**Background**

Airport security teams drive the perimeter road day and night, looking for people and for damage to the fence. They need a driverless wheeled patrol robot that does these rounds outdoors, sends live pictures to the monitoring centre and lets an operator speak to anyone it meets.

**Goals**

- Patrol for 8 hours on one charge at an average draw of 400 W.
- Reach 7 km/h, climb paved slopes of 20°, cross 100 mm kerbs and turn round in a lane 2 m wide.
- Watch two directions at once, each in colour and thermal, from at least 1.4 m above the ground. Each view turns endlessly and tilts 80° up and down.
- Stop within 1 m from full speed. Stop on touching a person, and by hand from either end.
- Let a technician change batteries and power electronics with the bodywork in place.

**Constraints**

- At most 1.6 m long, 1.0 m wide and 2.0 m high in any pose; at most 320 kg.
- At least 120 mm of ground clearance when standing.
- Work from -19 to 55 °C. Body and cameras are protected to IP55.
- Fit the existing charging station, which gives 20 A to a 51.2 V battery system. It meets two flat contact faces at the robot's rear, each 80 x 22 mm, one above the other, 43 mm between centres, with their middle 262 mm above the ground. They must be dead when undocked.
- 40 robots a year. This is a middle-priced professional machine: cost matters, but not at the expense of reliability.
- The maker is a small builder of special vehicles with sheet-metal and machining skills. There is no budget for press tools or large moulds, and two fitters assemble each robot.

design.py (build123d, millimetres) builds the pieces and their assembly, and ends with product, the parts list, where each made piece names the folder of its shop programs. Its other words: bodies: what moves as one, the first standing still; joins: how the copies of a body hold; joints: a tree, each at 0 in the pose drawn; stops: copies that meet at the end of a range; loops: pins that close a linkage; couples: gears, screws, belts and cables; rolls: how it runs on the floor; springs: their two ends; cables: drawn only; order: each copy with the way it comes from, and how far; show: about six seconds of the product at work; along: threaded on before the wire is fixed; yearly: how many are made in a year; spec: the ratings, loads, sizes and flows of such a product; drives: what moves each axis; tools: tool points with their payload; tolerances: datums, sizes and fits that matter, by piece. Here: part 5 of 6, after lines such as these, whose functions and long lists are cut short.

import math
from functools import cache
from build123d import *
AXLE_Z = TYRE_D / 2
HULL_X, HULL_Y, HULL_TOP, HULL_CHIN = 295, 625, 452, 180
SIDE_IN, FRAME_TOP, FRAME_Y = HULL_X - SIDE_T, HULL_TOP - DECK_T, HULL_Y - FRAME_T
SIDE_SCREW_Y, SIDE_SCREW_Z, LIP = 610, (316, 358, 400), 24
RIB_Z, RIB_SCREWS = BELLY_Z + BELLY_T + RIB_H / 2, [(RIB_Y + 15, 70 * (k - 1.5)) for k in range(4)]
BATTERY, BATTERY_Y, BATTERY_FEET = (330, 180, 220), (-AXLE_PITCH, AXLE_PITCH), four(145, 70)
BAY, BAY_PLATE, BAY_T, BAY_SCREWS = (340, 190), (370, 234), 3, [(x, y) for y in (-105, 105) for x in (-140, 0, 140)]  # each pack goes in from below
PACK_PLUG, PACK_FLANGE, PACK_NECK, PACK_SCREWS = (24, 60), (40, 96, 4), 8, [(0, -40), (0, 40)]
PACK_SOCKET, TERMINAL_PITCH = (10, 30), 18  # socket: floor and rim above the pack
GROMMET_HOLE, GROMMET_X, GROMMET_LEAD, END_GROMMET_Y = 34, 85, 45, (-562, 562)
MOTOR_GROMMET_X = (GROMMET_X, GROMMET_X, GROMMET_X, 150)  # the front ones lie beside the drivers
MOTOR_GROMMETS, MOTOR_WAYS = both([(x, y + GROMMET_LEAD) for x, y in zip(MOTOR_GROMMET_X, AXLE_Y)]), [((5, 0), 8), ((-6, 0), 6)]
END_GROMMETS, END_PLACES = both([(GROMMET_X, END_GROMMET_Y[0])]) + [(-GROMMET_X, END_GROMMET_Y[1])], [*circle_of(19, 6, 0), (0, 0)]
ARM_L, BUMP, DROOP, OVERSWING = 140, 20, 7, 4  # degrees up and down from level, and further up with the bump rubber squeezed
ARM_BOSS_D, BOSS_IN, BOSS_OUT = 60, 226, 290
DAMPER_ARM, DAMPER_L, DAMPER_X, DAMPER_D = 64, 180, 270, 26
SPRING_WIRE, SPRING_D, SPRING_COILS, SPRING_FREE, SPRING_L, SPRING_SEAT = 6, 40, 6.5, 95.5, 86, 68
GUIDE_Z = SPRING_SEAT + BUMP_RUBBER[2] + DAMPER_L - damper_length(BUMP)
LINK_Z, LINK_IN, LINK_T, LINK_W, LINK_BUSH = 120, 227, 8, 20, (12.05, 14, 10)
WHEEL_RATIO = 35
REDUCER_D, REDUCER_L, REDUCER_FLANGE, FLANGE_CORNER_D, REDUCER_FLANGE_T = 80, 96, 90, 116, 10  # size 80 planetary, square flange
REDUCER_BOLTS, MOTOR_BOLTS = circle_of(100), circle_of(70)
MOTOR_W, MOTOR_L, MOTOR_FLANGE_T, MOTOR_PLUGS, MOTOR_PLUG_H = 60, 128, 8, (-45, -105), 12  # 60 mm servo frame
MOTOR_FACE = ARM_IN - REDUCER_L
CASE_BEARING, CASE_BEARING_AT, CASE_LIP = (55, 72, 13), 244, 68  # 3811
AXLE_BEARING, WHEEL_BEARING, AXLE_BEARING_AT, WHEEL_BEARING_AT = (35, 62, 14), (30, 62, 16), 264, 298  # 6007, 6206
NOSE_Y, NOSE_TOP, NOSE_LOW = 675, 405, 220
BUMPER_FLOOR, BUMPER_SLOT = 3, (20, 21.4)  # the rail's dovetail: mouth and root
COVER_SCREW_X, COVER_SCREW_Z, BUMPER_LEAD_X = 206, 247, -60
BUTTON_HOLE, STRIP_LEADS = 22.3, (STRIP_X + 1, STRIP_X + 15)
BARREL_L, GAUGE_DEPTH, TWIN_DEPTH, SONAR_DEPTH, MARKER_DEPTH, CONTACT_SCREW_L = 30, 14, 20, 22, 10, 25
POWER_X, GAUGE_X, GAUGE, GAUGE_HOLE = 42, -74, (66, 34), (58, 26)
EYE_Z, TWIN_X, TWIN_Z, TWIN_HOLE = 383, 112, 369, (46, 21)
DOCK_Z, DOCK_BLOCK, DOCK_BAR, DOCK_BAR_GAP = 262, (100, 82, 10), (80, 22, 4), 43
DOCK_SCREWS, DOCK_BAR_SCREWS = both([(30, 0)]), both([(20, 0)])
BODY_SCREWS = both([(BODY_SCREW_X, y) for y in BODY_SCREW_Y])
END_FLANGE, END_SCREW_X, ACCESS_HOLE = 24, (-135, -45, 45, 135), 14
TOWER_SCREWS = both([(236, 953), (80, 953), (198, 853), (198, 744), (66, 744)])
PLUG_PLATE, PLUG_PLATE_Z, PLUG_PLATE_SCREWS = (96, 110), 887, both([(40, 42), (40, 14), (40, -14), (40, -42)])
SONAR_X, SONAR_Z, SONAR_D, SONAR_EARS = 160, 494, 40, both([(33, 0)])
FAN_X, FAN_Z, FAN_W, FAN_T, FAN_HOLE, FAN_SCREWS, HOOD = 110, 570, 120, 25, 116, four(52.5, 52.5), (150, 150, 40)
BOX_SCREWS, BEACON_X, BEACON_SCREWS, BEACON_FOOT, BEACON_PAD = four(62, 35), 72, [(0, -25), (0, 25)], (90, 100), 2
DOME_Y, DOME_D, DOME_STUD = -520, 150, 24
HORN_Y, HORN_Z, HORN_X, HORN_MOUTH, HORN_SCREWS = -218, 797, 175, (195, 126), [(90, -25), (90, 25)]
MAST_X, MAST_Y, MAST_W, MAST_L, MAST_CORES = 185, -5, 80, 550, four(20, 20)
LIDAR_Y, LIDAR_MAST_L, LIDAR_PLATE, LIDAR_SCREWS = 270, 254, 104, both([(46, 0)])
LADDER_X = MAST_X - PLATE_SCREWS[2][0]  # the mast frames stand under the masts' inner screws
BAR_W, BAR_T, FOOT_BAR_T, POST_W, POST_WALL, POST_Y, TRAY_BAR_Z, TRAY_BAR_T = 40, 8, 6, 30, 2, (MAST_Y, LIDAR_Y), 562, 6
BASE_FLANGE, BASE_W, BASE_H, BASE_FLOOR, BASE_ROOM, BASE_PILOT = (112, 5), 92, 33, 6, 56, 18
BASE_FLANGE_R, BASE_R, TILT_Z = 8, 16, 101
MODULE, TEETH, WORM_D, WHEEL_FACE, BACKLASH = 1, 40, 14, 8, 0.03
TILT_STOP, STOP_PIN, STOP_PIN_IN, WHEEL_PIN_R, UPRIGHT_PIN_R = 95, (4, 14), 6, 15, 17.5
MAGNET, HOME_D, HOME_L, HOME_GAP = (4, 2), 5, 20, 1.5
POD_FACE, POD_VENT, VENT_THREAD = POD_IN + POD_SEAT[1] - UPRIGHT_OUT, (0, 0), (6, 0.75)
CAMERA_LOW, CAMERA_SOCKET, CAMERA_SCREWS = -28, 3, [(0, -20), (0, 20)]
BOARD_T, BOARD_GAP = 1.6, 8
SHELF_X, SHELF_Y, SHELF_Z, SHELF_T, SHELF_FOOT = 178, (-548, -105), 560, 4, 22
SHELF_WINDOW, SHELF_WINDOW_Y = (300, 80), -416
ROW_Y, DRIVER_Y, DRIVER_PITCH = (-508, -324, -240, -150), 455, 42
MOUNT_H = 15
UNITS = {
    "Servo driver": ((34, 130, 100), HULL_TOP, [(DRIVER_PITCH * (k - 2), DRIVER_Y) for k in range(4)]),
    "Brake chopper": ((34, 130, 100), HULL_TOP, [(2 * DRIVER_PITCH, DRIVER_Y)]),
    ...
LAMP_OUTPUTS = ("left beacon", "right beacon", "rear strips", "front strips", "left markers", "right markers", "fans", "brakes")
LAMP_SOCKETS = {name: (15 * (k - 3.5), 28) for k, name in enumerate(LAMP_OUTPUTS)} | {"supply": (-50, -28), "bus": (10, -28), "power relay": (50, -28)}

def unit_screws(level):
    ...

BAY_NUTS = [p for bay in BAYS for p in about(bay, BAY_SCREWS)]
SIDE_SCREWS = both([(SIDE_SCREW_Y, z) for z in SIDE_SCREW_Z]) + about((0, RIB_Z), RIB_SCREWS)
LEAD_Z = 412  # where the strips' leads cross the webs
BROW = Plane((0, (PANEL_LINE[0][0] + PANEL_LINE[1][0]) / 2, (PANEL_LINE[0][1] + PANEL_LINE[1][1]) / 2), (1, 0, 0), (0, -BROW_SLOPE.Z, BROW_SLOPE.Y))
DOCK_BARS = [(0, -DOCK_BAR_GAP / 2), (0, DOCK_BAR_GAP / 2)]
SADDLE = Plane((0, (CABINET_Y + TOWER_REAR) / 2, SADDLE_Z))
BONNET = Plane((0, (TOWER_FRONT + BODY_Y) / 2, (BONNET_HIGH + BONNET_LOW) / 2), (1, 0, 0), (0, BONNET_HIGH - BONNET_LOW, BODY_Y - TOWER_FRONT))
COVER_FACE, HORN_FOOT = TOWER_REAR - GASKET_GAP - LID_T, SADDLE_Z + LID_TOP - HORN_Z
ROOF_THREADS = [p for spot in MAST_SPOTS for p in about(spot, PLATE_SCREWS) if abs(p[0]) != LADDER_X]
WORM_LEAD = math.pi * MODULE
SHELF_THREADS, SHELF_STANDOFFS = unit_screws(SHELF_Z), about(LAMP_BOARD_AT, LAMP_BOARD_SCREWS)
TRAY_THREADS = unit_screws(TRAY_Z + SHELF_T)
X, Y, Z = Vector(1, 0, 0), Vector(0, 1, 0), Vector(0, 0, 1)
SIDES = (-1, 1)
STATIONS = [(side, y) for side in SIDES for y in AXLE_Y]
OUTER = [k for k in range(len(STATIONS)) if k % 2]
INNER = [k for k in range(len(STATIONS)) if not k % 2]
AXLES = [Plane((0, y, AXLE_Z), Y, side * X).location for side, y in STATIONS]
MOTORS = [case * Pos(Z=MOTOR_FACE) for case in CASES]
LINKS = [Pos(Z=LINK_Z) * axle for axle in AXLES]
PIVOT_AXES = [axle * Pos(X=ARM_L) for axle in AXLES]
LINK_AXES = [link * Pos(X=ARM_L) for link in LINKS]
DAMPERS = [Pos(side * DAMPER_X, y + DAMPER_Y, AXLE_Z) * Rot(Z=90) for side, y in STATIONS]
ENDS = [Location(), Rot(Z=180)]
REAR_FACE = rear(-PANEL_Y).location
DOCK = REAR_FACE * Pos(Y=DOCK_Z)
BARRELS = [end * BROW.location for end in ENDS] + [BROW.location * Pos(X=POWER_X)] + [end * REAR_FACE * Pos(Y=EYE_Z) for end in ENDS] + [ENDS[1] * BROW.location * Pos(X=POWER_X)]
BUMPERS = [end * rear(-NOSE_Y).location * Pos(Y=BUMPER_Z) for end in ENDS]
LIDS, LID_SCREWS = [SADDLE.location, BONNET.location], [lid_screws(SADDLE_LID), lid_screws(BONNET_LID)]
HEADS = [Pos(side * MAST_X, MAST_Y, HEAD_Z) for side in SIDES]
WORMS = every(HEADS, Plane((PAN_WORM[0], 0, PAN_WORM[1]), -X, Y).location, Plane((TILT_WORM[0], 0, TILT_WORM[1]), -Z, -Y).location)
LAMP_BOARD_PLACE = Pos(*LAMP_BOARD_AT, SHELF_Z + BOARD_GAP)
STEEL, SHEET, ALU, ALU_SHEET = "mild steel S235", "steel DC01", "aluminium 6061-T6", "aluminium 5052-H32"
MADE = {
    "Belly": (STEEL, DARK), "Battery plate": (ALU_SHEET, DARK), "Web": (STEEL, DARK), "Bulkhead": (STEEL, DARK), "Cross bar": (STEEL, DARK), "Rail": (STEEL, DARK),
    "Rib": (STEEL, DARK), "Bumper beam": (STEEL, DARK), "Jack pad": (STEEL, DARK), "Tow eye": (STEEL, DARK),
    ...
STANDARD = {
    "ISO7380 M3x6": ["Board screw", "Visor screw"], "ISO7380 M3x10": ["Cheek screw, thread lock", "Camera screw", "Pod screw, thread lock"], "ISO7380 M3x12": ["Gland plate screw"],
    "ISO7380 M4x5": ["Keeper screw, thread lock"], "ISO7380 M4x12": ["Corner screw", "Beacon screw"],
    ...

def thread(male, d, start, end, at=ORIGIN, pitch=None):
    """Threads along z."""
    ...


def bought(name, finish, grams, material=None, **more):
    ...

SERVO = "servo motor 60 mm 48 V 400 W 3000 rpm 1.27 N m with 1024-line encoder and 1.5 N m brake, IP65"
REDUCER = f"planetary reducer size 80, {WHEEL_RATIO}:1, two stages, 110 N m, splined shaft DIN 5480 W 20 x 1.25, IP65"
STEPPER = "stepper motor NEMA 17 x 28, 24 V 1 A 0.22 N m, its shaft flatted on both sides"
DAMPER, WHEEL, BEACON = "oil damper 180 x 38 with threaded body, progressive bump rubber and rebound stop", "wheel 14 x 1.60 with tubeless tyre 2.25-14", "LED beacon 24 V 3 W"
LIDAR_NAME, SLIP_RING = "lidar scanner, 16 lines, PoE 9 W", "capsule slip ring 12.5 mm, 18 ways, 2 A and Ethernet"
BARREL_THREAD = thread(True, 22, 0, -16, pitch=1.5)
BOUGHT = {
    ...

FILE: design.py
    "Reducer case": bought(REDUCER, "aluminium", 1900, threads=thread(False, 4, -REDUCER_L, 12 - REDUCER_L, MOTOR_BOLTS)),
    "Reducer input": bought(REDUCER, "steel", 150), "Reducer output": bought(REDUCER, "steel", 550),
    "Wheel motor": bought(SERVO, "black paint", 1350), "Wheel rotor": bought(SERVO, "steel", 350),
    "Hub key": bought("parallel key DIN 6885 A 8 x 7 x 25", "steel", 10, "steel C45"),
    "Hub washer": bought("heavy washer DIN 7349 17 x 40 x 6, hardened", "zinc steel", 48, "steel C45"),
    "Rim": bought(WHEEL, "aluminium", 2450, "aluminium A356"), "Tyre": bought(WHEEL, "black rubber", 2000, "rubber NR"),
    "Wheel bolt": bought("wheel bolt M10 x 20, 10.9", "chrome", 42, "bolt steel 23MnB4", threads=thread(True, 10, 0, -20)),
    "Cover standoff": bought("hexagon standoff M4 x 45, male and female", "zinc steel", 18, STEEL, threads=thread(True, 4, 0, -6) + thread(False, 4, 45, 33)),
    "Board standoff": bought("hexagon standoff M3 x 8, male and female", "nickel", 1, "brass C360", threads=thread(True, 3, 0, -4) + thread(False, 3, BOARD_GAP, 1.5)),
    "Light strip": bought("potted LED strip, blue, 24 V 0.5 W, self-adhesive", "#2030ff plastic", 5),
    "Bumper edge": bought("safety edge 34 x 22 x 600, two channels, snap-in foot", "black rubber", 300, "rubber EPDM"),
    "Emergency stop button": bought("emergency stop button 22 mm, two NC contacts, 24 V 3 A, IP67", "#c0283c plastic", 45, threads=BARREL_THREAD),
    "Power button": bought("latching push button 22 mm, lit, 60 V 1 A, IP67", "stainless steel", 35, threads=BARREL_THREAD),
    "Brake key": bought("key switch 22 mm, 24 V 1 A, IP67", "stainless steel", 55, threads=BARREL_THREAD),
    "End camera": bought("wide-angle camera M22, 12 V 1.5 W, IP67", "black plastic", 40, threads=BARREL_THREAD),
    "Ring nut": bought("panel nut M22 x 1.5", "nickel", 8, "brass C360", threads=thread(False, 22, 0, 4, pitch=1.5)),
    "Twin sonar": bought("twin ultrasonic safety sensor, two channels, 2 m, 24 V 1 W, snap-in, IP67", "#2a2d33 plastic", 25, "PA6"),
    "Battery gauge": bought("battery gauge 48 V 0.2 W, snap-in, IP67", "black plastic", 35, "ABS"),
    "Battery": bought("LiFePO4 battery 51.2 V 35 Ah with BMS, fuse, thermistors, heater and blind-mate socket, IP67", "#3a3f45 paint", 16000, threads=thread(False, 6, 0, 14, BATTERY_FEET)),
    "Servo driver": bought("dual servo driver 48 V, 2 x 30 A peak, CAN, safe torque off, encoder outputs, through terminals for the brakes", "black paint", 550),
    "Brake chopper": bought("brake chopper 59 V with resistor, 150 W, 1.5 kW peak", "aluminium", 400),
    "Brake switch": bought("brake relay 24 V 5 A with key release, input for a second key and fused socket for an outside supply", "#e0c020 plastic", 110),
    "Power relay": bought("power relay 48 V 20 A with 60 s off delay, button input, lamp output and status contact", "black plastic", 90),
    "Charge inlet": bought("charge inlet 60 V 30 A: two ideal diodes in series, with status contact", "aluminium", 120),
    "Isolator": bought("battery isolator switch 48 V 200 A", "#c0281e plastic", 180),
    "Main fuse": bought("fuse holder with fuses 58 V: 125 A drives, 20 A converters, 30 A charging", "black plastic", 120),
    "Contactor": bought("contactor 48 V 150 A with precharge and suppressor, coil 24 V 2 W", "black plastic", 330),
    "Bus bar": bought("two-pole bus bar 150 A with five 40 A fuses", "#8a8f94 plastic", 250),
    "Converter 24 V": bought("DC converter 48 V to 24 V 20 A", "aluminium", 500), "Converter 12 V": bought("DC converter 48 V to 12 V 5 A", "aluminium", 300),
    "Safety relay": bought("configurable safety relay 24 V 5 W with speed and direction monitor, two channels, six inputs, four safe outputs 6 A", "#e0c020 plastic", 300),
    "Branch fuses": bought("electronic fuse block 12 to 24 V, ten current-limiting ways of 1 to 6 A", "black plastic", 140),
    "Head fuses": bought("fuse block with four blade fuses 32 V 2 A", "black plastic", 50),
    "Amplifier": bought("audio amplifier 24 V 2 x 50 W", "black paint", 220),
    "Computer": bought("fanless computer 24 V 35 W with CAN and mobile modem", "#55595e paint", 1100),
    "Network switch": bought("Ethernet switch, 10 ports with PoE, 24 V 8 W", "#55595e paint", 400),
    "Inertial unit": bought("satellite receiver and inertial unit, PoE 3 W", "#c87820 paint", 200),
    "Rubber mount": bought("rubber mount 20 x 15, M5 male and female", "black rubber", 12, threads=thread(True, 5, 0, -8) + thread(False, 5, MOUNT_H, MOUNT_H - 8)),
    "Cable gland": bought("cable gland M12 x 1.5", "black plastic", 5, "PA6", threads=thread(True, 12, 0, -8, pitch=1.5)),
    "Gland nut": bought("gland nut M12 x 1.5", "black plastic", 1, "PA6", threads=thread(False, 12, 0, 5, pitch=1.5)),
    "Hatch magnet": bought("flexible magnet gasket 134 x 1.5, self-adhesive", "black rubber", 25, "ferrite magnet in rubber"),
    "Round sonar": bought("ultrasonic sensor 40 mm, 12 V 0.2 W", "#d8d8d0 plastic", 45, threads=thread(False, 4, 0, -6, SONAR_EARS)),
    "Recessed grip": bought("recessed pull 106 x 62, snap-in", "#8a9098 plastic", 40, "PA6"),
    "Fan": bought("fan 120 x 25, 24 V 6 W, 180 m3/h, 80 Pa", "black plastic", 160),
    "Fan hood": bought("filter hood for a 120 mm fan, IP55", "#33393f plastic", 160, threads=thread(False, 4, 0, 10, FAN_SCREWS)),
    "Exhaust filter": bought("exhaust filter 100 x 72 with louvres and seal, snap-in, IP55", "#33393f plastic", 30, "ABS"),
    "Beacon base": bought(BEACON, "chrome", 160, threads=thread(False, 4, BEACON_PAD, 12, BEACON_SCREWS)), "Beacon lens": bought(BEACON, "#d0202a plastic", 40),
    "Beacon pad": bought(BEACON, "black rubber", 15, "rubber EPDM"),
    "Satellite antenna": bought("GNSS antenna 150 mm on an M16 stud", "white plastic", 380, threads=thread(True, 16, 0, -DOME_STUD)),
    "Horn loudspeaker": bought("horn loudspeaker 8 ohm 50 W, IP66", "#7d8488 plastic", 1700, threads=thread(False, 6, HORN_FOOT, HORN_FOOT + 14, HORN_SCREWS)),
    "Pole plug": bought("rubber tube plug 20 x 2", "#9aa0a6 plastic", 3, "rubber EPDM"),
    "Rod antenna": bought("mobile radio rod antenna 20 x 220", "#6f767a plastic", 140),
    "Radio panel": bought("outdoor wireless bridge, PoE 24 V 8 W", "white plastic", 400),
    "Lower cable tie": bought("cable tie 4.8 mm, trimmed", "white plastic", 1, "PA6", flexible=True), "Upper cable tie": bought("cable tie 4.8 x 200", "white plastic", 1, "PA6", flexible=True),
    "Lidar base": bought(LIDAR_NAME, "aluminium", 450, threads=thread(False, 4, 0, 10, LIDAR_SCREWS)), "Lidar window": bought(LIDAR_NAME, "#15171c plastic", 330), "Lidar cap": bought(LIDAR_NAME, "aluminium", 60),
    "Front camera": bought("outdoor camera, PoE 3 W", "#6f8094 paint", 110),
    "Slot nut": bought("T-slot nut 8, M5", "zinc steel", 9, STEEL, threads=thread(False, 5, -2.5, -10)),
    "Slip ring": bought(SLIP_RING, "black plastic", 7), "Slip ring rotor": bought(SLIP_RING, "brass", 3),
    "Head socket": bought("round socket, 14 poles, 2 A and Ethernet, IP67", "black plastic", 8),
    "Home switch": bought("Hall switch M5 x 0.5 x 20, 3.3 V, thread lock", "stainless steel", 3, threads=thread(True, HOME_D, 0, HOME_L - 5, pitch=0.5)),
    "Window heater": bought("self-regulating foil heater 49 x 43, 12 V 1.5 W, 40 C, self-adhesive", "#b87830 plastic", 0.3),
    "Stepper": bought(STEPPER, "black paint", 130), "Stepper rotor": bought(STEPPER, "steel", 50),
    "Thermal camera": bought("thermal camera 384 x 288, 12 V 2.5 W, for -40 to 80 C", "#44484d paint", 220, threads=thread(False, 3, CAMERA_LOW, CAMERA_LOW + 6, CAMERA_SCREWS)),
    "Zoom camera": bought("zoom camera block 2560 x 1440, 12 V 4.5 W, for -30 to 70 C", "#44484d paint", 300, threads=thread(False, 3, CAMERA_LOW, CAMERA_LOW + 6, CAMERA_SCREWS)),
    "Pod vent": bought("membrane vent M6 x 0.75 with seal, IP67", "white plastic", 0.5, "PA6", threads=thread(True, VENT_THREAD[0], 0, 6, pitch=VENT_THREAD[1])),
    "Window tape": bought("ring of double-sided foam tape 56 x 50 x 0.8", "black rubber", 0.3, "foam"),
    "Thermal window": bought("germanium window 56 x 2", "#30303a plastic", 26, "glass"),
    "Camera window": bought("glass window 56 x 2", "clear", 12, "glass"),
}
PIECES = {name: {"folder": name.lower().replace(" ", "_"), "material": material, "finish": finish} for name, (material, finish) in MADE.items()}
PIECES |= {piece: {"bought": name, **({"finish": "stainless steel"} if "ISO" in name else {})} for name, pieces in STANDARD.items() for piece in pieces} | BOUGHT


def of(name, units, each=1):
    """The copies of a piece that belong to those units, counted from 0, where every unit has so many."""
    return [f"{name}-{unit * each + k + 1}" for unit in ([units] if isinstance(units, int) else units) for k in range(each)]


def one(name, index=0):
    return f"{name}-{index + 1}"


def first(name, count):
    return of(name, range(count))


def rings(piece, units):
    return of(f"{piece} bearing inner ring", units) + of(f"{piece} bearing outer ring", units)


def put(names, way=Z, travel=40, **more):
    return {"put": [names] if isinstance(names, str) else names, "from": list(way), "travel": travel, **more}


def group(name, steps, way, travel):
    """Steps that build a group aside, and the one that puts it in."""
    return [{"group": name, "steps": steps}, put(f"@{name}", way, travel)]


def axle_of(k):
    return one("Long axle" if k in OUTER else "Short axle", k // 2)


BODIES, JOINTS, STOPS, LOOPS, COUPLES, SPRINGS, DRIVES, JOINS, ORDER = {"frame": ["Belly-1"]}, [], [], [], [], [], [], [], []


def hinge(name, on, moves, frame, axis, **more):
    JOINTS.append({"name": name, "type": "hinge", "on": on, "moves": moves, "at": list(frame.position), "axis": list(axis), **more})


# Arm and link are a parallelogram, so the torque goes to the frame: 100 N m are 830 N in the link, and none in the spring.
# Each spring carries 490 N at rest and 1,620 N where its damper meets the bump rubber, 48 up at the wheel; a brake stop of 750 N m ends short of that.
# A step of 60 at full speed puts 2.8 kN on the damper's hardened post and pin: 200 MPa.
WHEEL_NAMES = [f"{side} {number}" for side in ("left", "right") for number in (1, 2, 3, 4)]
CIRCLIPS = {"Housing": "Axle housing", "Adapter": "Reducer adapter", "Pivot": "Swing arm", "Damper": "Damper pin", "Link": "Link pin"}

for k, (tag, (side, y)) in enumerate(zip(WHEEL_NAMES, STATIONS)):
    arm, case, link, wheel, rotor, rod, damper = (f"{word} {tag}" for word in ("arm", "drive case", "link", "wheel", "rotor", "damper rod", "damper"))
    sleeve = of("Axle sleeve", k // 2) if k in OUTER else []
    eye = DAMPERS[k].position
    BODIES[arm] = [one(name, k) for name in ("Swing arm", "Pivot circlip", "Axle housing", "Housing circlip", "Axle seal", "Damper pin", "Damper washer", "Damper nut", "Damper circlip")]
    BODIES[arm] += [one(f"{name} bearing outer ring", k) for name in ("Adapter", "Axle", "Wheel")] + of("Pivot bearing outer ring", k, 2) + of("Housing screw, thread lock", k, 4)
    BODIES[case] = [one(name, k) for name in ("Reducer case", "Wheel motor", "Reducer adapter", "Adapter bearing inner ring", "Adapter circlip", "Torque lever", "Link pin", "Link washer", "Link nut", "Link circlip")]
    BODIES[case] += of("Reducer screw, thread lock", k, 4) + of("Motor screw, thread lock", k, 4)
    BODIES[link] = [one("Torque link", k), *of("Link bush", k, 2)]
    BODIES[wheel] = [axle_of(k), *sleeve] + [one(name, k) for name in ("Axle spacer", "Reducer output", "Hub key", "Hub", "Hub washer", "Hub nut", "Rim", "Tyre")]
    BODIES[wheel] += [one("Axle bearing inner ring", k), one("Wheel bearing inner ring", k), *of("Wheel bolt", k, 4)]
    BODIES[rotor] = [one("Wheel rotor", k), one("Reducer input", k)]
    BODIES[rod], BODIES[damper] = [one("Damper rod", k), one("Bump rubber", k)], [one("Damper body", k), one("Spring collar", k)]
    hinge(f"swing {tag}", "frame", arm, PIVOT_AXES[k] * Pos(Z=(BOSS_IN + BOSS_OUT) / 2), X, range=[-BUMP, DROOP])
    hinge(case, arm, case, AXLES[k] * Pos(Z=CASE_BEARING_AT + CASE_BEARING[2] / 2), X, range=[-DROOP - 1, BUMP + 1])
    hinge(link, case, link, LINKS[k] * Pos(Z=LINK_IN + LINK_T / 2), X, range=[-BUMP - 1, DROOP + 1])
    LOOPS.append({"between": [link, "frame"], "at": list((LINK_AXES[k] * Pos(Z=LINK_IN + LINK_T / 2)).position), "axis": list(X)})
    hinge(wheel, case, wheel, AXLES[k] * Pos(Z=AXLE_BEARING_AT), -X)
    hinge(rotor, case, rotor, MOTORS[k], -X)
    hinge(f"damper eye {tag}", arm, rod, DAMPERS[k], X, range=[-DROOP - 1, BUMP + 3])
    JOINTS.append({"name": f"damper stroke {tag}", "type": "slide", "on": rod, "moves": damper, "at": list(eye + Z * GUIDE_Z), "axis": list(Z), "range": [-23, 9]})
    LOOPS.append({"between": [damper, "frame"], "at": list(eye + Z * DAMPER_L), "axis": list(X)})
    STOPS += [{"joint": f"swing {tag}", "at": end, "between": [one(name, k), one("Damper body", k)]} for end, name in ((-BUMP, "Bump rubber"), (DROOP, "Damper rod"))]
    SPRINGS.append({"copy": one("Spring", k), "from": [rod, list(eye + Z * SPRING_SEAT)], "to": [damper, list(eye + Z * (SPRING_SEAT + SPRING_L))]})
    COUPLES.append({"follows": rotor, "drive": wheel, "ratio": WHEEL_RATIO, "between": [one("Reducer input", k), one("Reducer output", k)], "unit": True})
    DRIVES.append({"joint": wheel, "by": [one("Wheel motor", k), one("Wheel rotor", k)], "rated": 40, "peak": 100, "speed": 510, "brake": True})
    JOINS += [[ring, one("Swing arm", k), "press"] for ring in (one("Pivot bearing outer ring", 2 * k), one("Adapter bearing outer ring", k))]
    JOINS += [[one(name, k), one("Axle housing", k), "press"] for name in ("Axle bearing outer ring", "Axle seal")]
    JOINS += [[one(f"{name} bearing inner ring", k), axle_of(k), "press"] for name in ("Axle", "Wheel")]
    JOINS += [[one("Adapter bearing inner ring", k), one("Reducer adapter", k), "press"]] + [[bush, one("Torque link", k), "press"] for bush in of("Link bush", k, 2)]
    JOINS += [[one(f"{name} circlip", k), one(piece, k), "snap"] for name, piece in CIRCLIPS.items()]

# ---- Two pan-tilt heads. The greased worms lock themselves. At each start an axis runs to its home switch, and its steps are counted from there;
# it meets every preset from the same side, and its seals' drag keeps it on that flank.
# Pan is endless. The controller keeps tilt within 90 degrees either way; the pins stop it 5 further on.
HEAD_NAMES = ("left", "right")
for h, tag in enumerate(HEAD_NAMES):
    pan, tilt, pair = f"pan {tag}", f"tilt {tag}", (2 * h, 2 * h + 1)
    BODIES[pan] = [one(name, h) for name in ("Pan hub", "Hub circlip", "Slip ring rotor", "Front cheek", "Rear cheek", "Head board", "Head cap", "Cap gasket", "Neck strip")]
    BODIES[pan] += [c for name in ("Pan bearing outer ring", "Upright", "Tilt bearing outer ring", "Worm bearing outer ring", "Neck bearing outer ring", "Stepper", "Head cover") for c in of(name, h, 2)]
    BODIES[pan] += [c for name in ("Foot dowel", "Tie pin", "Stop pin", "Home switch", "Lower seam strip", "Upper seam strip") for c in of(name, h, 2)]
    BODIES[pan] += [c for name in ("Upright screw", "Keeper screw, thread lock", "Head cover screw", "Head cap screw", "Board standoff", "Board screw") for c in of(name, h, 4)] + of("Cheek screw, thread lock", h, 8) + of("Stepper screw", h, 8)
    BODIES[tilt] = [one(name, h) for name in ("Tilt shaft", "Shaft bush", "Left pod", "Right pod", "Thermal camera", "Zoom camera", "Thermal window", "Camera window", "Wheel pin")]
    BODIES[tilt] += [one(name, pair[1]) for name in ("Worm wheel", "Wheel set screw, thread lock", "Home magnet")]
    BODIES[tilt] += [c for name in ("Tilt bearing inner ring", "Pod hub", "Pod O-ring", "Pod vent", "Pod set screw, thread lock", "V-ring", "Camera carrier", "Bezel", "Bezel gasket", "Window tape", "Window heater", "Visor") for c in of(name, h, 2)]
    BODIES[tilt] += of("Camera screw", h, 4) + of("Visor screw", h, 4) + of("Pod screw, thread lock", h, 8) + of("Bezel screw", h, 8)
    hinge(pan, "frame", pan, HEADS[h] * Pos(Z=BASE_H), Z)
    hinge(tilt, pan, tilt, HEADS[h] * Pos(Z=TILT_Z), X, range=[-TILT_STOP, TILT_STOP])
    STOPS += [{"joint": tilt, "at": end, "between": [one("Wheel pin", h), one("Stop pin", k)]} for end, k in zip((TILT_STOP, -TILT_STOP), pair)]
    for k, joint, speed in zip(pair, (pan, tilt), (60, 40)):
        worm = f"{joint} worm"
        BODIES[worm] = [one(name, k) for name in ("Worm", "Worm end screw, thread lock", "Stepper rotor", "Worm bearing inner ring", "Neck bearing inner ring")]
        hinge(worm, pan, worm, WORMS[k], Y)
        COUPLES.append({"follows": worm, "drive": joint, "ratio": TEETH, "between": [one("Worm", k), one("Worm wheel", k)]})
        DRIVES.append({"joint": joint, "by": [one("Stepper", k), one("Stepper rotor", k)], "rated": 3, "peak": 3.5, "speed": speed})
        JOINS += [[one("Pan bearing outer ring", k), one("Pan hub", h), "press"], [one("Tilt bearing outer ring", k), one("Upright", k), "press"]]
        JOINS += [[one("Worm bearing outer ring", k), one("Rear cheek" if joint == pan else "Front cheek", h), "press"], [one("V-ring", k), one("Pod hub", k), "press"]]
        JOINS += [[one("Neck bearing outer ring", k), one("Front cheek" if joint == pan else "Rear cheek", h), "press"], [one("Stop pin", k), one("Upright", pair[0]), "press"]]
        JOINS += [[one("Foot dowel", k), one("Upright", k), "press"], [one("Tie pin", k), one("Front cheek", h), "press"]]
        JOINS += [[one(name, k), one("Head cover", k), "glue"] for name in ("Lower seam strip", "Upper seam strip")]
        JOINS += [[one("Bezel gasket", k), one("Bezel", k), "glue"], [one("Home magnet", k), one("Worm wheel", k), "glue"]]
        JOINS += [[one("Window heater", k), one("Camera window" if k % 2 else "Thermal window", h), "glue"]]
        JOINS += [[one("Window tape", k), other, "glue"] for other in (one("Bezel", k), one("Camera window" if k % 2 else "Thermal window", h))]
    JOINS += [[one("Shaft bush", h), one("Tilt shaft", h), "press"], [one("Cap gasket", h), one("Head cap", h), "glue"], [one("Neck strip", h), one("Pan hub", h), "glue"]]
    JOINS += [[one("Wheel pin", h), one("Worm wheel", pair[1]), "press"], [one("Head socket", h), one("Head base", h), "glue"]]
    JOINS += [[one("Pan seal", h), one("Head base", h), "press"], [one("Slip ring", h), one("Pan spindle", h), "glue"], [one("Hub circlip", h), one("Pan hub", h), "snap"], [one("Spindle circlip", h), one("Pan spindle", h), "snap"]]

# ---- Welds (MIG stitches on the frames, tight TIG seams on the body) and other joins of the standing pieces
BODY_SIDES, END_PANELS = ["Left body side-1", "Right body side-1"], ["Rear panel-1", "Front panel-1"]
SERVICE_LIDS, LID_GASKETS = ["Saddle lid-1", "Bonnet lid-1"], ["Saddle gasket-1", "Lid gasket-1"]
MAST_PLUGS = ["Mast plug-1", "Mast plug-2", "Lidar mast plug-1"]
for s in (0, 1):
    JOINS += [[nut, one("Bulkhead", s), "press"] for nut in of("Standoff nut", s, 4) + of("Side nut", s, 2 * len(SIDE_SCREW_Z))] + [[nut, one("Side box", s), "press"] for nut in of("Box nut", s, 4)]
    JOINS += [[nut, ("Body back-1", "Body front-1")[s], "crimp"] for nut in of("Lid nut", s, len(LID_SCREWS[s])) + of("End nut", s, len(END_SCREW_X))] + [[LID_GASKETS[s], SERVICE_LIDS[s], "glue"]]
    JOINS += [[one("Web", s), other, "weld"] for other in ["Belly-1", one("Rail", s), *first("Bulkhead", 2), *first("Cross bar", 4)]] + [[one("Bulkhead", s), "Belly-1", "weld"]]
    JOINS += [[one(name, s), "Belly-1", "weld"] for name in ("Rib", "Jack pad", "Tow eye")] + [[one("Rib", s), one("Web", s), "weld"], [one("Bumper beam", s), one("Bulkhead", s), "weld"]]
    JOINS += [[nut, one("Rib", s), "press"] for nut in of("Rib nut", s, len(RIB_SCREWS))] + [[one("Grip gasket", s), one("Recessed grip", s), "glue"]]
    JOINS += [[post, one(bar, s), "weld"] for post in of("Mast post", s, 2) for bar in ("Foot bar", "Tray bar", "Head bar")]
    JOINS += [[BODY_SIDES[s], other, "weld"] for other in ("Body back-1", "Body front-1", "Tower wall-1", "Tower roof-1")] + [[one(end, s), one("Side box", s), "weld"] for end in ("Side box lid", "Side box floor")]
    JOINS += [[lamp, one("Side plate", s), "snap"] for lamp in of("Marker lamp", s, 3)] + [[sonar, END_PANELS[s], "snap"] for sonar in of("Twin sonar", s, 2)]
    JOINS += [[strip, one(cap, s), "glue"] for strip, cap in zip(of("Light strip", s, 2), ("Left corner cap", "Right corner cap"))]
    JOINS += [[one("Bumper edge", s), one("Bumper rail", s), "snap"], [one("Panel grommet", s), END_PANELS[s], "snap"], [one("Beam grommet", s), one("Bumper beam", s), "snap"]]
    JOINS += [[one(name, s), BODY_SIDES[s], "snap"] for name in ("Recessed grip", "Wall grommet", "Exhaust filter")]
JOINS += [["Body back-1", "Tower wall-1", "weld"], ["Battery gauge-1", "Rear panel-1", "snap"], ["Hatch magnet-1", "Hatch panel-1", "glue"], ["Hatch magnet-1", "Body back-1", "magnet"], ["Pole plug-1", "Pole-1", "press"]]
JOINS += [[nut, "Tower wall-1", "crimp"] for nut in first("Tower nut", len(TOWER_SCREWS))] + [["Hatch frame-1", "Body back-1", "glue"], ["Lanyard mount-1", "Hatch panel-1", "glue"]]
JOINS += [["Tower roof-1", other, "weld"] for other in ("Tower wall-1", "Body front-1", *first("Roof nut", len(ROOF_THREADS)))]
JOINS += [[grommet, one("Bulkhead", e), "snap"] for e in (0, 1) for grommet in of("Bulkhead grommet", e, 2)]
DECK_GROMMETS = first("Motor grommet", len(MOTOR_GROMMETS)) + ["Rear left grommet-1", "Rear right grommet-1", "Front grommet-1"]
JOINS += [[grommet, "Deck-1", "snap"] for grommet in DECK_GROMMETS]
JOINS += [[nut, "Belly-1", "press"] for nut in first("Bay nut", len(BAY_NUTS))] + [[nut, "Tower cover-1", "press"] for nut in first("Gland plate nut", len(PLUG_PLATE_SCREWS))]
JOINS += [["Pole doubler-1", other, "weld"] for other in ("Body back-1", BODY_SIDES[0])]
JOINS += [[plug, one("Foot plate", m), "press"] for m, plug in enumerate(MAST_PLUGS)]
JOINS += [[gasket, other, "glue"] for gasket, other in (("Body gasket-1", "Deck-1"), ("Tower gasket-1", "Tower cover-1"), ("Gland gasket-1", "Gland plate-1"))]
JOINS += [[tie, "Pole-1", "tie"] for tie in ("Lower cable tie-1", "Upper cable tie-1")]


# ---- Order of assembly
def drive_unit(k, out):
    tag = WHEEL_NAMES[k]
    pinned = lambda name: [put(one(f"{name} pin", k), out, 45), put(one(f"{name} washer", k), -out, 25), put(one(f"{name} nut", k), -out, 25)]
    arm = [put(one("Swing arm", k)), *pinned("Damper"), put(rings("Adapter", k), out, 20), put(one("Reducer adapter", k), -out, 35), put(one("Adapter circlip", k), out, 10)]
    return group(f"drive unit {tag}", [
        put(one("Axle housing", k)), put(rings("Axle", k), out, 70), put(one("Housing circlip", k), out, 60), put(axle_of(k), -out, 220), put(one("Axle spacer", k), out, 200),
        put(rings("Wheel", k), out, 170), put(one("Axle seal", k), out, 140), *group(f"swing arm {tag}", arm, -out, 70), put(of("Housing screw, thread lock", k, 4), out, 30),
        put(rings("Pivot", 2 * k), out, 70), put(one("Pivot circlip", k), out, 60), put(one("Pivot spacer", k), out, 60), put(rings("Pivot", 2 * k + 1), out, 20),
        put([one(name, k) for name in ("Reducer case", "Reducer input", "Reducer output")], -out, 40),
        *group(f"torque lever {tag}", [put(one("Torque lever", k)), *pinned("Link")], -out, 110), put(of("Reducer screw, thread lock", k, 4), -out, 40),
        put([one("Wheel motor", k), one("Wheel rotor", k)], -out, 40), put(of("Motor screw, thread lock", k, 4), -out, 130),
        *group(f"torque link {tag}", [put(one("Torque link", k)), put(of("Link bush", k, 2), out, 15)], out, 20), put(one("Link circlip", k), out, 10),
    ], out, 320)


def coil_over(k, out):
    return group(f"coil-over {WHEEL_NAMES[k]}", [put([one(name, k) for name in ("Damper rod", "Bump rubber", "Damper body")]), put(one("Spring", k), Z, 150), put(one("Spring collar", k), Z, 60)], out, 50)


def running_gear(s):
    out, units = SIDES[s] * X, range(4 * s, 4 * s + 4)
    posts = [*units, *(k + len(STATIONS) for k in units)]
    steps = [put(of("Pivot pin", units) + of("Damper post", units) + of("Link post", units), out, 130)]
    steps += [put(of(f"Pivot {name}", units) + of(f"Post {name}", posts), -out, 30) for name in ("washer", "nut")]
    for k in units:
        steps += drive_unit(k, out) + coil_over(k, out)
    steps += [put(of("Pivot collar", units) + of("Post collar", units) + of("Damper circlip", units) + of("Link sleeve", units), out, 70)]
    steps += group(f"side plate {s + 1}", [put(one("Side plate", s)), put(of("Marker lamp", s, 3), out, 20)], out, 180)
    steps += [put(of("Pivot screw, thread lock", units) + of("Damper post screw, thread lock", units) + of("Link post screw, thread lock", units) + of("Side screw, thread lock", s, len(SIDE_SCREWS)), out, 30)]
    for row in (INNER, OUTER):
        row = [k for k in row if k in units]
        steps += [put(of("Axle sleeve", s, 2), out, 140)] if row[0] in OUTER else []
        steps += [put(of("Hub key", row), Y, 10), put(of("Hub", row), out, 70), put(of("Hub washer", row), out, 30), put(of("Hub nut", row), out, 30)]
        steps += [put(of("Rim", k) + of("Tyre", k), out, 80) for k in row] + [put(of("Wheel bolt", row, 4), out, 30)]
    return steps


def end_cover(e):
    out = -Y if e == 0 else Y
    brow = Vector(0, BROW.z_dir.Y * -out.Y, BROW.z_dir.Z)
    panel = [put(END_PANELS[e]), put(one("Emergency stop button", e), brow), put(one("Ring nut", e), -brow), put(of("Twin sonar", e, 2) + [one("End camera", e), one("Panel grommet", e)], out), put(one("Ring nut", 3 + e), -out, 32)]
    if e == 0:
        panel[3:3] = [put(["Power button-1", "Battery gauge-1"], brow), put(one("Ring nut", 2), -brow)]
        panel += group("contacts", [put("Contact block-1"), put(first("Contact bar", 2), out), put(first("Contact screw", 4), out), put(first("Contact nut", 4), -out)], out, 30)
        panel += [put(first("Block screw", 2), out), put(first("Block nut", 2), -out)]
    else:
        panel[3:3] = [put("Brake key-1", brow), put(one("Ring nut", 5), -brow)]
    return [
        put(of("Cover standoff", e, 4), out, 20), *group(f"end panel {e + 1}", panel, out, 70), put([one("Left corner cap", e), one("Right corner cap", e)], out, 60), put(of("Corner screw", e, 2), out),
        put(of("Light strip", e, 2), out), put(one("Bumper rail", e), out), put(of("Bumper screw", e, 2) + of("Bumper stop screw", e, 2), out), put(one("Bumper edge", e), out),
    ]


def electrics():
    on_shelf = [one(name, k) for name, (_, z, places) in UNITS.items() if z == SHELF_Z for k in range(len(places))]
    unit_screw = first("Unit screw, thread lock", len(SHELF_THREADS) + len(TRAY_THREADS))
    deck = [put("Deck-1"), put(DECK_GROMMETS + ["Body gasket-1"], Z, 15), put(first("Drain plug", 2), -Z, 15), put(first("Pack plug", 2), -Z, 15), put(first("Plug screw, thread lock", 4), -Z, 15)]
    steps = group("deck", deck, Z, 90)
    for s in (0, 1):
        steps += group(f"mast frame {s + 1}", [put(one("Foot bar", s)), put(of("Mast post", s, 2)), put(one("Tray bar", s), X), put(one("Head bar", s))], Z, 60)
    steps += [put(first("Deck screw, thread lock", 2) + first("Foot bar screw, thread lock", 6), Z, 60), put(first("Rubber mount", 4), Z, 15)]
    steps += [put([*first("Servo driver", 4), "Brake chopper-1"]), put(first("Driver screw", len(unit_screws(HULL_TOP))))]
    shelf = [put("Power shelf-1"), put(on_shelf + of("Board standoff", 2, 4)), put(unit_screw[:len(SHELF_THREADS)], Z, 70), put("Lamp board-1"), put(of("Board screw", 2, 4))]
    tray = [put("Computer tray-1"), put([*first("Computer", 2), "Network switch-1", "Inertial unit-1"]), put(unit_screw[len(SHELF_THREADS):], Z, 70)]
    return steps + group("power shelf", shelf, Z, 120) + [put(first("Shelf screw", 4))] + group("computer tray", tray, X, 400) + [put(first("Tray screw, thread lock", 4))]


def body():
    ways_up = [plane.z_dir for plane in (SADDLE, BONNET)]
    lid_nuts = [put(of("Lid nut", k, len(LID_SCREWS[k])), up, 20) for k, up in enumerate(ways_up)]
    steps = [put("Body back-1"), lid_nuts[0], *group("tower wall", [put("Tower wall-1"), put(first("Tower nut", len(TOWER_SCREWS)), -Y, 20)], Y, 40), put(BODY_SIDES[0], -X), put("Pole doubler-1", -Z)]
    steps += group("body front", [put("Body front-1"), lid_nuts[1]], Y, 40) + [put(BODY_SIDES[1], X)]
    steps += group("roof", [put("Tower roof-1"), put(first("Roof nut", len(ROOF_THREADS)), -Z, 10)], Z, 20) + [put(first("End nut", 2 * len(END_SCREW_X)), -Z, 20)]
    for s in (0, 1):
        out = SIDES[s] * X
        box = [put(one("Side box", s)), put(of("Box nut", s, 4), out, 10), put(one("Side box floor", s), -Z), put(one("Side box lid", s))]
        box += [put([one(name, s) for name in ("Beacon pad", "Beacon base", "Beacon lens")]), put(of("Beacon screw", s, 2), -Z, 15)]
        steps += [put([one("Wall grommet", s), one("Exhaust filter", s)], out, 15)] + group(f"side box {s + 1}", box, out, 40) + [put(of("Box screw, thread lock", s, 4), -out, 15)]
        steps += group(f"grip {s + 1}", [put(one("Recessed grip", s)), put(one("Grip gasket", s), -out)], out, 40)
        steps += group(f"sonar {s + 1}", [put(one("Round sonar", s)), put(one("Sonar O-ring", s), -Y)], Y, 45)
    steps += [put("Hatch frame-1", -Y, 20), put(first("Sonar screw", 4), -Y)]
    steps += [put(first("Fan hood", 2), Y), put(first("Fan", 2), -Y), put(first("Fan screw", 8), -Y)]
    cover = [put("Tower cover-1"), put(first("Gland plate nut", len(PLUG_PLATE_SCREWS)) + ["Tower gasket-1"], Y, 10), *group("gland plate", [put("Gland plate-1"), put("Gland gasket-1", Y)], -Y, 20)]
    steps += group("tower cover", cover + [put(first("Gland plate screw", len(PLUG_PLATE_SCREWS)) + first("Cable gland", 2), -Y)], -Y, 20)
    steps += [put(first("Tower screw, thread lock", len(TOWER_SCREWS)), -Y, 15), put(["Satellite antenna-1", "Cable gland-3", "Cable gland-4"]), put("Pole foot-1")]
    steps += [put(["Antenna nut-1", "Gland nut-1", *first("Pole screw, thread lock", 2)], -Z, 30), put(["Pole-1", "Rod antenna-1"], Z, 110), put(first("Pole set screw, thread lock", 2), X, 15), put("Pole plug-1")]
    steps += [put("Radio panel-1", X), {"put": ["Lower cable tie-1", "Upper cable tie-1"], "in_place": "tied"}]
    lids = group("hatch panel", [put("Hatch panel-1"), put(["Hatch magnet-1", "Lanyard mount-1"], Y)], -Y, 20)
    horns = [put(first("Horn loudspeaker", 2)), put(first("Horn screw, thread lock", 4), -Z, 20)]
    for k, up in enumerate(ways_up):
        lids += group(f"service lid {k + 1}", [put(SERVICE_LIDS[k]), put(LID_GASKETS[k], -up, 10), *(horns if k == 0 else [])], up, 20)
        lids += [put(of("Lid screw, thread lock", k, len(LID_SCREWS[k])), up, 15)]
    seats = put(first("Body spacer", len(BODY_SCREWS)) + first("Roof shim", 2), Z, 10)
    return [seats, *group("body", steps, Z, 560), put(first("Body screw, thread lock", len(BODY_SCREWS)), Z, 20), put(first("End screw, thread lock", 2 * len(END_SCREW_X)), -Z, 20), *lids]


def masts():
    steps = [put([*first("Roof screw, thread lock", 2), *first("Mast pad", 2), "Roof ridge-1"])]
    for m, (mast, plate) in enumerate((("Mast-1", "Head plate-1"), ("Mast-2", "Head plate-2"), ("Lidar mast-1", "Lidar plate-1"))):
        parts = [put(mast), put(one("Foot plate", m), -Z), put(of("Mast screw, thread lock", m, 4) + [MAST_PLUGS[m]], -Z)]
        parts += [put(first("Slot nut", 2), Z, 120), put("Front camera-1", Y), put(first("Front camera screw", 2), Y)] if m == 2 else []
        steps += group(f"mast {m + 1}", parts + [put(plate), put(of("Mast screw, thread lock", 3 + m, 4))], Z, 40)
    steps += [put(first("Foot screw, thread lock", len(ROOF_THREADS)) + first("Head bar screw, thread lock", 4), Z, 45)]
    return steps + [put(["Lidar base-1", "Lidar window-1", "Lidar cap-1"]), put(first("Lidar screw", 2), -Z, 20)]


def head(h):
    pair = (2 * h, 2 * h + 1)
    base = [put(one("Head base", h)), put(one("Pan spindle", h)), put(of("Spindle screw", h, 4), -Z), put([one("Slip ring", h), one("Slip ring rotor", h)], -Z), put(one("Head socket", h), -Z), put(one("Pan seal", h), Z, 60)]
    hub = [put(one("Pan hub", h)), put(rings("Pan", pair[1]), -Z), put(one("Pan spacer", h), -Z), put(rings("Pan", pair[0]), -Z), put([one("Hub circlip", h), one("Neck strip", h)], -Z)]
    for k, side in zip(pair, SIDES):
        pins = [put(of("Stop pin", h, 2), X, 15)] * (side < 0)
        hub += group(f"upright {k + 1}", [put(one("Upright", k)), put(one("Foot dowel", k), -Z, 15), *pins, put(rings("Tilt", k), side * X, 15)], Z, 20)
    steps = group(f"head base {h + 1}", base, Z, 30) + [put(of("Base screw, thread lock", h, 4))] + group(f"pan hub {h + 1}", hub + [put(of("Upright screw", h, 4), -Z)], Z, 70) + [put(one("Spindle circlip", h))]
    steps += group(f"pan wheel {h + 1}", [put(one("Worm wheel", pair[0])), put(one("Home magnet", pair[0]), -X, 10)], Z, 40) + [put(one("Wheel set screw, thread lock", pair[0]), Y, 15)]
    steps += group(f"tilt wheel {h + 1}", [put(one("Worm wheel", pair[1])), put(one("Home magnet", pair[1]), Y, 10), put(one("Wheel pin", h), -X, 15)], Z, 60)
    steps += [put(one("Tilt shaft", h), SIDES[h] * X, 120), put([one("Wheel set screw, thread lock", pair[1]), one("Shaft bush", h)])]
    for k, plate, out in zip(pair, ("Front cheek", "Rear cheek"), (Y, -Y)):
        bearings = [put(one(plate, h)), put(rings("Worm", k ^ 1), out, 15), put(rings("Neck", k), out, 15), put(of("Keeper screw, thread lock", k, 2), out, 10)]
        ties = [put(of("Tie pin", h, 2), -out, 10)] * (k == pair[0])
        steps += group(f"{plate.lower()} {h + 1}", bearings + ties, out, 55 if ties else 15) + [put(of("Cheek screw, thread lock", k, 4), out, 15)]
        steps += [put(one("Worm", n), -Y, 56, lead=WORM_LEAD, at=list(WORMS[n].position)) for n in pair if k == pair[0]]
    for k, out in zip(pair, (Y, -Y)):
        steps += [put(one("Worm end screw, thread lock", k), -out, 12), put([one("Stepper", k), one("Stepper rotor", k)], out, 25), put(of("Stepper screw", k, 4), out, 35)]
    steps += [put(of("Home switch", h, 2), Y, 25)]
    steps += [put(of("Board standoff", h, 4), -Y, 10), put(one("Head board", h), -Y, 10), put(of("Board screw", h, 4), -Y, 10)]
    for k, out in zip(pair, (-Y, Y)):
        steps += group(f"head cover {k + 1}", [put(one("Head cover", k)), put([one("Lower seam strip", k), one("Upper seam strip", k)], -out, 10)], out, 70)
    steps += [put(of("Head cover screw", k, 2), side * X, 25) for k, side in zip(pair, SIDES)]
    for k, side, pod, camera, pane in zip(pair, SIDES, ("Left pod", "Right pod"), ("Thermal camera", "Zoom camera"), ("Thermal window", "Camera window")):
        carrier = group(f"camera {k + 1}", [put(one("Camera carrier", k)), put(one(camera, h)), put(of("Camera screw", k, 2), -Z)], Y, 120)
        hub = group(f"pod hub {k + 1}", [put(one("Pod hub", k)), put(one("Pod O-ring", k), side * X, 10)], -side * X, 40)
        parts = [put(one(pod, h)), put(one("Pod vent", k), -Z, 10), *carrier, *hub, put(of("Pod screw, thread lock", k, 4), -side * X), put(one("V-ring", k), -side * X)]
        parts += group(f"bezel {k + 1}", [put(one("Bezel", k)), put(one("Bezel gasket", k), -Y), put(one("Window tape", k), Y), put(one(pane, h), Y), put(one("Window heater", k), -Y)], Y, 20)
        parts += [put(of("Bezel screw", k, 4), Y), put(one("Visor", k)), put(of("Visor screw", k, 2))]
        steps += group(f"pod {k + 1}", parts, side * X, 22)
    return steps + [put(of("Pod set screw, thread lock", h, 2)), *group(f"cap {h + 1}", [put(one("Head cap", h)), put(one("Cap gasket", h), -Z)], Z, 30), put(of("Head cap screw", h, 4))]


def frame():
    """Once it is welded, templates place the seats of pins and side nuts and the threads under the deck."""
    steps = [put("Belly-1"), put(first("Bay nut", len(BAY_NUTS)), Z, 10), put(first("Web", 2))]
    fittings = []
    for e, out in enumerate((-Y, Y)):
        steps += group(f"bulkhead {e + 1}", [put(one("Bulkhead", e)), put(of("Standoff nut", e, 4), -out, 10), put(one("Bumper beam", e), out)], out, 40)
        steps += [put(one("Rib", e), SIDES[e] * X, 100)]
        fittings += [put(of("Side nut", 2 * e + k, len(SIDE_SCREW_Z)), side * out.Y * X, 10) for k, side in enumerate(SIDES)] + [put(of("Rib nut", e, len(RIB_SCREWS)), -SIDES[e] * X, 10)]
        fittings += [put(of("Bulkhead grommet", e, 2), out, 10), put(one("Beam grommet", e), -out, 10)]
    return steps + [put(first("Jack pad", 2) + first("Tow eye", 2), -Z), put(first("Cross bar", 4) + first("Rail", 2)), *fittings]


def pack(k):
    """The robot stands on its jack pads and eyes, 260 higher, and a trolley jack lifts the pack."""
    steps = [put(one("Battery plate", k)), put(one("Battery", k)), put(of("Battery screw, thread lock", k, 4), -Z, 20)]
    return group(f"pack {k + 1}", steps, -Z, 260) + [put(of("Bay screw, thread lock", k, len(BAY_SCREWS)), -Z, 20)]


ORDER += frame() + running_gear(0) + running_gear(1) + end_cover(0) + end_cover(1) + electrics() + body() + masts() + head(0) + head(1) + pack(0) + pack(1)

# ---- Cables. The leads of lidar, radio and horns hang outside
# Each ends in a plug or lug, which isn't drawn
RED, BLACK, ORANGE, GREEN, VIOLET, YELLOW, SLATE = (f"{colour} rubber" for colour in ("#b02820", "black", "#e07820", "#2f8f46", "#6a4a9a", "#d8b820", "#70767c"))
REAR, FRONT = -1, 1
LOOM = [650 + 8 * k for k in range(9)]  # levels above the shelf and tray
TRUNK = [551 - 8 * k for k in range(4)]  # levels at which the looms are tied under them
RISER_Y, AHEAD_OF_TRAY, LANE_X = -85, 300, 110  # where looms pass from one level to another, and between drivers and posts
DRIVER_PLUGS = {"motor": -52, "encoder": -36, "supply": -16, "stop": 0, "bus": 16, "pack": 32, "speed": 48}
CABLES = []


def to(**place):
    """The next corner of a cable: the coordinates that change."""
    return place


def port(frame, point=(0, 0, 0), way=-Z):
    """Where a cable leaves a piece that stands in that frame."""
    return Axis(point, way).located(frame)


def shifted(end, by):
    return Axis(end.position + by, end.direction)


def plug(unit, strip, x=0, copy=0):
    (_, width, height), z, places = UNITS[unit]
    return Axis((places[copy][0] + x, places[copy][1] + strip * (width / 2 - 8), z + height), Z)


def driver_plug(k, name, side=0):
    """The chopper is the fifth in the drivers' row."""
    (_, _, height), z, _ = UNITS["Servo driver"]
    return Axis((DRIVER_PITCH * (k - 2) + 8 * side, DRIVER_Y + DRIVER_PLUGS[name], z + height), Z)


def to_drivers(level, k):
    """From above the shelf, under the tray, to above the drivers."""
    return [to(y=RISER_Y), to(z=TRUNK[level]), to(y=AHEAD_OF_TRAY + 15 * level), to(z=LOOM[0] - 10 * k)]


def lamp_socket(name, aside=0):
    return shifted(port(LAMP_BOARD_PLACE, (*LAMP_SOCKETS[name], BOARD_T), Z), aside * X)


def past_post(side):
    return to(x=side * (LADDER_X - POST_W), y=MAST_Y + POST_W)


def cable(d, colour, start, *moves, body="frame", rides=None):
    """From a port, by moves (a number: so far straight out), to the port named last. rides: another body that carries its start, and so many corners."""
    *moves, end = moves
    corners = [start.position]
    for move in moves:
        here = corners[-1]
        corners.append(Vector(*(move.get(k, v) for k, v in zip("xyz", here))) if isinstance(move, dict) else here + start.direction * move)
    turn_in = end.position + end.direction * (corners[-1] - end.position).dot(end.direction)
    corners += [turn_in] * ((turn_in - corners[-1]).length > 0.1) + [end.position]
    legs = [b - a for a, b in zip(corners, corners[1:])]
    slopes = [0, *(math.tan(math.radians(a.get_angle(b)) / 2) for a, b in zip(legs, legs[1:])), 0]
    points = [(corners[0], legs[0])]
    for k in range(1, len(legs)):
        room = min(legs[i].length / (slopes[i] + slopes[i + 1] or 1) for i in (k - 1, k))
        points += [(corners[k] + leg.normalized() * way * min(room, 5 * d) * slopes[k], leg) for way, leg in ((-1, legs[k - 1]), (1, legs[k]))]
    points.append((corners[-1], legs[-1]))
    carrier = lambda k: rides[0] if rides and k <= 2 * rides[1] else body
    through = [[carrier(k), list(at), list(way.normalized())] for k, (at, way) in enumerate(points) if k == 0 or (at - points[k - 1][0]).length > 0.5]
    CABLES.append({"d": d, "finish": colour, "through": through})


def grommet(end, side, place):
    """One of seven places side by side in a grommet at an end of the deck."""
    u, v = END_PLACES[place]
    return to(x=side * GROMMET_X + u, y=END_GROMMET_Y[end] + v)


def terminal(pack, pole):
    """Plus (-1), CAN (0) or minus (1) on a pack's plug."""
    return Axis((GROMMET_X, BATTERY_Y[pack] + pole * TERMINAL_PITCH, FRAME_TOP + PACK_NECK), Z)


def barrel(k):
    return port(BARRELS[k], (0, 0, -BARREL_L))


def power_cables():
    for pack in (0, 1):
        cable(8, RED, terminal(pack, -1), to(z=TRUNK[pack]), to(x=10 * pack - LANE_X), to(y=SHELF_WINDOW_Y), to(z=LOOM[1 + 2 * pack]), plug("Main fuse", REAR, -20 + 15 * pack))
        cable(8, BLACK, terminal(pack, 1), to(z=TRUNK[2 * pack]), to(x=LANE_X + 14 * pack, y=SHELF_WINDOW_Y), to(z=LOOM[2 + 2 * pack]), plug("Bus bar", REAR, 8 + 14 * pack))
    cable(8, RED, plug("Main fuse", FRONT, 15), to(z=LOOM[1]), plug("Isolator", FRONT, -20))
    cable(8, RED, plug("Isolator", FRONT, 25), to(z=LOOM[3]), plug("Contactor", REAR, -18))
    cable(8, RED, plug("Contactor", REAR), to(z=LOOM[1]), plug("Contactor", REAR, 0, 1))
    cable(8, RED, plug("Contactor", REAR, 18, 1), to(z=LOOM[1]), plug("Bus bar", REAR, -25))
    for k in range(5):
        cable(9 if k < 4 else 7, BLACK, plug("Bus bar", FRONT, -58 + 11 * k), to(z=LOOM[k]), *to_drivers(1, k), driver_plug(k, "supply"))

    minus, plus = (port(DOCK, (DOCK_BAR_SCREWS[1][0], v, DOCK_BLOCK[2] + DOCK_BAR[2] - CONTACT_SCREW_L)) for _, v in DOCK_BARS)
    cable(5, RED, plus, 75, grommet(0, 1, 0), to(z=LOOM[0]), plug("Charge inlet", REAR, 18))
    cable(5, BLACK, minus, 85, grommet(0, 1, 1), to(z=LOOM[1]), plug("Charge inlet", REAR, 6))
    cable(5, RED, plug("Charge inlet", REAR, -18), to(z=LOOM[5]), plug("Main fuse", REAR, 20))
    cable(5, BLACK, plug("Charge inlet", FRONT, 10), to(z=LOOM[0]), plug("Bus bar", REAR, 45))
    cable(3, SLATE, plug("Charge inlet", FRONT, 20), to(z=LOOM[6]), past_post(1), plug("Computer", REAR, 22, 1))

    cable(5, RED, plug("Isolator", FRONT), to(z=LOOM[4]), plug("Main fuse", FRONT, 2))
    cable(5, RED, plug("Main fuse", FRONT, -25), to(z=LOOM[6]), plug("Power relay", REAR, -10))
    cable(5, BLACK, plug("Bus bar", REAR, -8), to(z=LOOM[0]), plug("Power relay", FRONT, 12))
    cable(4, BLACK, port(BROW.location, (GAUGE_X, 0, -GAUGE_DEPTH)), 45, grommet(0, -1, 1), to(z=LOOM[8]), plug("Power relay", REAR))
    cable(3, BLACK, barrel(2), 30, grommet(0, 1, 2), to(z=LOOM[2]), plug("Power relay", REAR, 8))
    cable(3, SLATE, plug("Power relay", REAR, 15), to(z=LOOM[5]), lamp_socket("power relay"))
    for k, (converter, d) in enumerate((("Converter 24 V", 7), ("Converter 12 V", 4))):
        cable(7, BLACK, plug("Power relay", FRONT, -12 + 12 * k), to(z=LOOM[6 + k]), plug(converter, REAR, 25))
        cable(d, BLACK, plug(converter, FRONT, -20), to(z=LOOM[k]), plug("Branch fuses", REAR, -32 + 10 * k))
        cable(4, BLACK, plug("Branch fuses", FRONT, -10 + 10 * k), to(z=LOOM[1 + k]), past_post(SIDES[k]), plug("Computer", REAR, -36, k))
    behind = [plug("Head fuses", REAR, -8), plug("Brake switch", REAR, -16), plug("Safety relay", REAR, -40), plug("Safety relay", REAR, -30), plug("Amplifier", FRONT, -38)]
    for k, user in enumerate(behind):
        cable(5, BLACK, plug("Branch fuses", REAR, -8 + 10 * k), to(z=LOOM[2 + k]), user)
    ahead = {-30: [lamp_socket("supply")], -20: [past_post(-1), plug("Computer", REAR, -45)], 10: [plug("Network switch", REAR, -55)], 20: [plug("Computer", REAR, -45, 1)]}
    for k, (x, way) in enumerate(ahead.items()):
        cable(5, BLACK, plug("Branch fuses", FRONT, x), to(z=LOOM[3 + k]), *way)


def stop_cables():
    """What the safety relay cuts and reads, and its report."""
    for k in (0, 1):
        cable(3, YELLOW, plug("Safety relay", REAR, 30 + 10 * k), to(z=LOOM[4 + k]), plug("Contactor", FRONT, 0, k))
        cable(4, YELLOW, plug("Safety relay", FRONT, -30 + 8 * k), to(z=LOOM[2 + k]), *to_drivers(0, k), driver_plug(1 + k, "speed"))
    cable(5, YELLOW, plug("Safety relay", REAR, 20), to(z=LOOM[6]), plug("Brake switch", REAR, 16))
    cable(4, YELLOW, plug("Safety relay", FRONT, -40), to(z=LOOM[0]), plug("Head fuses", REAR, 8))
    cable(3, YELLOW, plug("Computer", REAR), to(z=LOOM[4]), past_post(-1), plug("Safety relay", FRONT, 30))
    for k in range(4):
        cable(5, YELLOW, plug("Brake switch", FRONT, -16 + 8 * k), to(z=LOOM[4 + k]), *to_drivers(2, k), driver_plug(k, "stop"))


def wheel_cables():
    for k, (tag, (side, y)) in enumerate(zip(WHEEL_NAMES, STATIONS)):
        axle = k % 4
        power, encoder = (Axis((side * (MOTOR_FACE + along), y, AXLE_Z + MOTOR_W / 2 + MOTOR_PLUG_H), Z) for along in MOTOR_PLUGS)
        under_grommet = lambda way: to(x=side * (MOTOR_GROMMET_X[axle] + MOTOR_WAYS[way][0][0]), y=y + GROMMET_LEAD, z=400)
        along_deck = lambda z, riser: [to(z=z), to(x=side * (32 + 14 * axle), y=y + 100), to(y=riser)] * (axle < 3)
        slack = [28, to(x=side * 170, z=325), to(y=y + GROMMET_LEAD, z=388), under_grommet(0)] if axle < 3 else [28, to(x=side * 170, y=y - 30, z=325), to(y=y + GROMMET_LEAD, z=372), under_grommet(0)]
        cable(8, ORANGE, power, *slack, *along_deck(500, AHEAD_OF_TRAY + 45), to(z=600), driver_plug(axle, "motor", side), rides=(f"drive case {tag}", 2))
        slack = [22, to(y=y - 45, z=318), to(x=side * (MOTOR_GROMMET_X[axle] - 25), z=388), under_grommet(1)]
        cable(6, GREEN, encoder, *slack, *along_deck(486, AHEAD_OF_TRAY + 65), to(z=585), driver_plug(axle, "encoder", side), rides=(f"drive case {tag}", 2))
    for pack, (near, far) in enumerate(((1, 0), (2, 3))):
        cable(5, VIOLET, plug("Computer", FRONT, -25 * SIDES[pack], pack), to(z=LOOM[2]), driver_plug(near, "bus", -1))
        cable(5, VIOLET, driver_plug(near, "bus", 1), 25, driver_plug(far, "bus", 1))
        cable(5, VIOLET, terminal(pack, 0), to(z=514), to(x=70, y=AHEAD_OF_TRAY + 55), to(z=610), driver_plug(far, "pack"))

def end_cables(e):
    """Stop button, bumper, camera, sonars and strips of the rear (0) or front (1) cover. Those of the front come back beside the drivers, under the tray."""
    out, second_grommet = (REAR, FRONT)[e], (1, -1)[e]
    back = lambda level, lane, riser=RISER_Y: [to(z=TRUNK[level]), to(x=4 * lane - LANE_X, y=DRIVER_Y + 65), to(y=riser)] if e else []
    cable(5, YELLOW, barrel(e), 45, grommet(e, second_grommet, 3), *back(0, -1), to(z=LOOM[7]), plug("Safety relay", out, -12))
    cable(4, YELLOW, port(BUMPERS[e], (BUMPER_LEAD_X, 0, BUMPER_FLOOR)), 67, grommet(e, -1, 0), *back(0, 1), to(z=LOOM[6]), plug("Safety relay", out, -2))
    to_computer = [*back(1, -1, AHEAD_OF_TRAY), to(z=LOOM[8])] if e else [to(z=LOOM[7]), past_post(1)]
    cable(4, BLACK, barrel(3 + e), 30, to(z=345), grommet(e, second_grommet, 4), *to_computer, plug("Computer", out, 10, 1 - e))
    twins = [port(ENDS[e] * REAR_FACE, (side * TWIN_X, TWIN_Z, -TWIN_DEPTH)) for side in SIDES]
    cable(4, YELLOW, shifted(twins[0], 8 * X), 22, shifted(twins[1], 8 * X))
    cable(4, YELLOW, shifted(twins[e], -8 * X), 45, grommet(e, -1, 5), *back(2, 1), to(z=LOOM[5]), plug("Safety relay", out, 8))
    for k, side in enumerate(SIDES):
        strip = port(ENDS[e], (side * STRIP_LEADS[0], -NOSE_Y, EYE_Z), Y)
        inside = [10, to(x=-out * side * STRIP_LEADS[1], y=out * (HULL_Y + 15)), to(y=out * (FRAME_Y - 12)), to(y=out * END_GROMMET_Y[1], z=LEAD_Z)]
        cable(2.5, BLACK, strip, *inside, grommet(e, -1, (2, 6)[k]), *back(3, side), to(z=LOOM[3 + k]), lamp_socket(LAMP_OUTPUTS[2 + e], 1.3 * side))
    if e:
        cable(4, YELLOW, barrel(5), 30, grommet(e, -1, 1), *back(2, -1), to(z=LOOM[2]), plug("Brake switch", FRONT, 17))
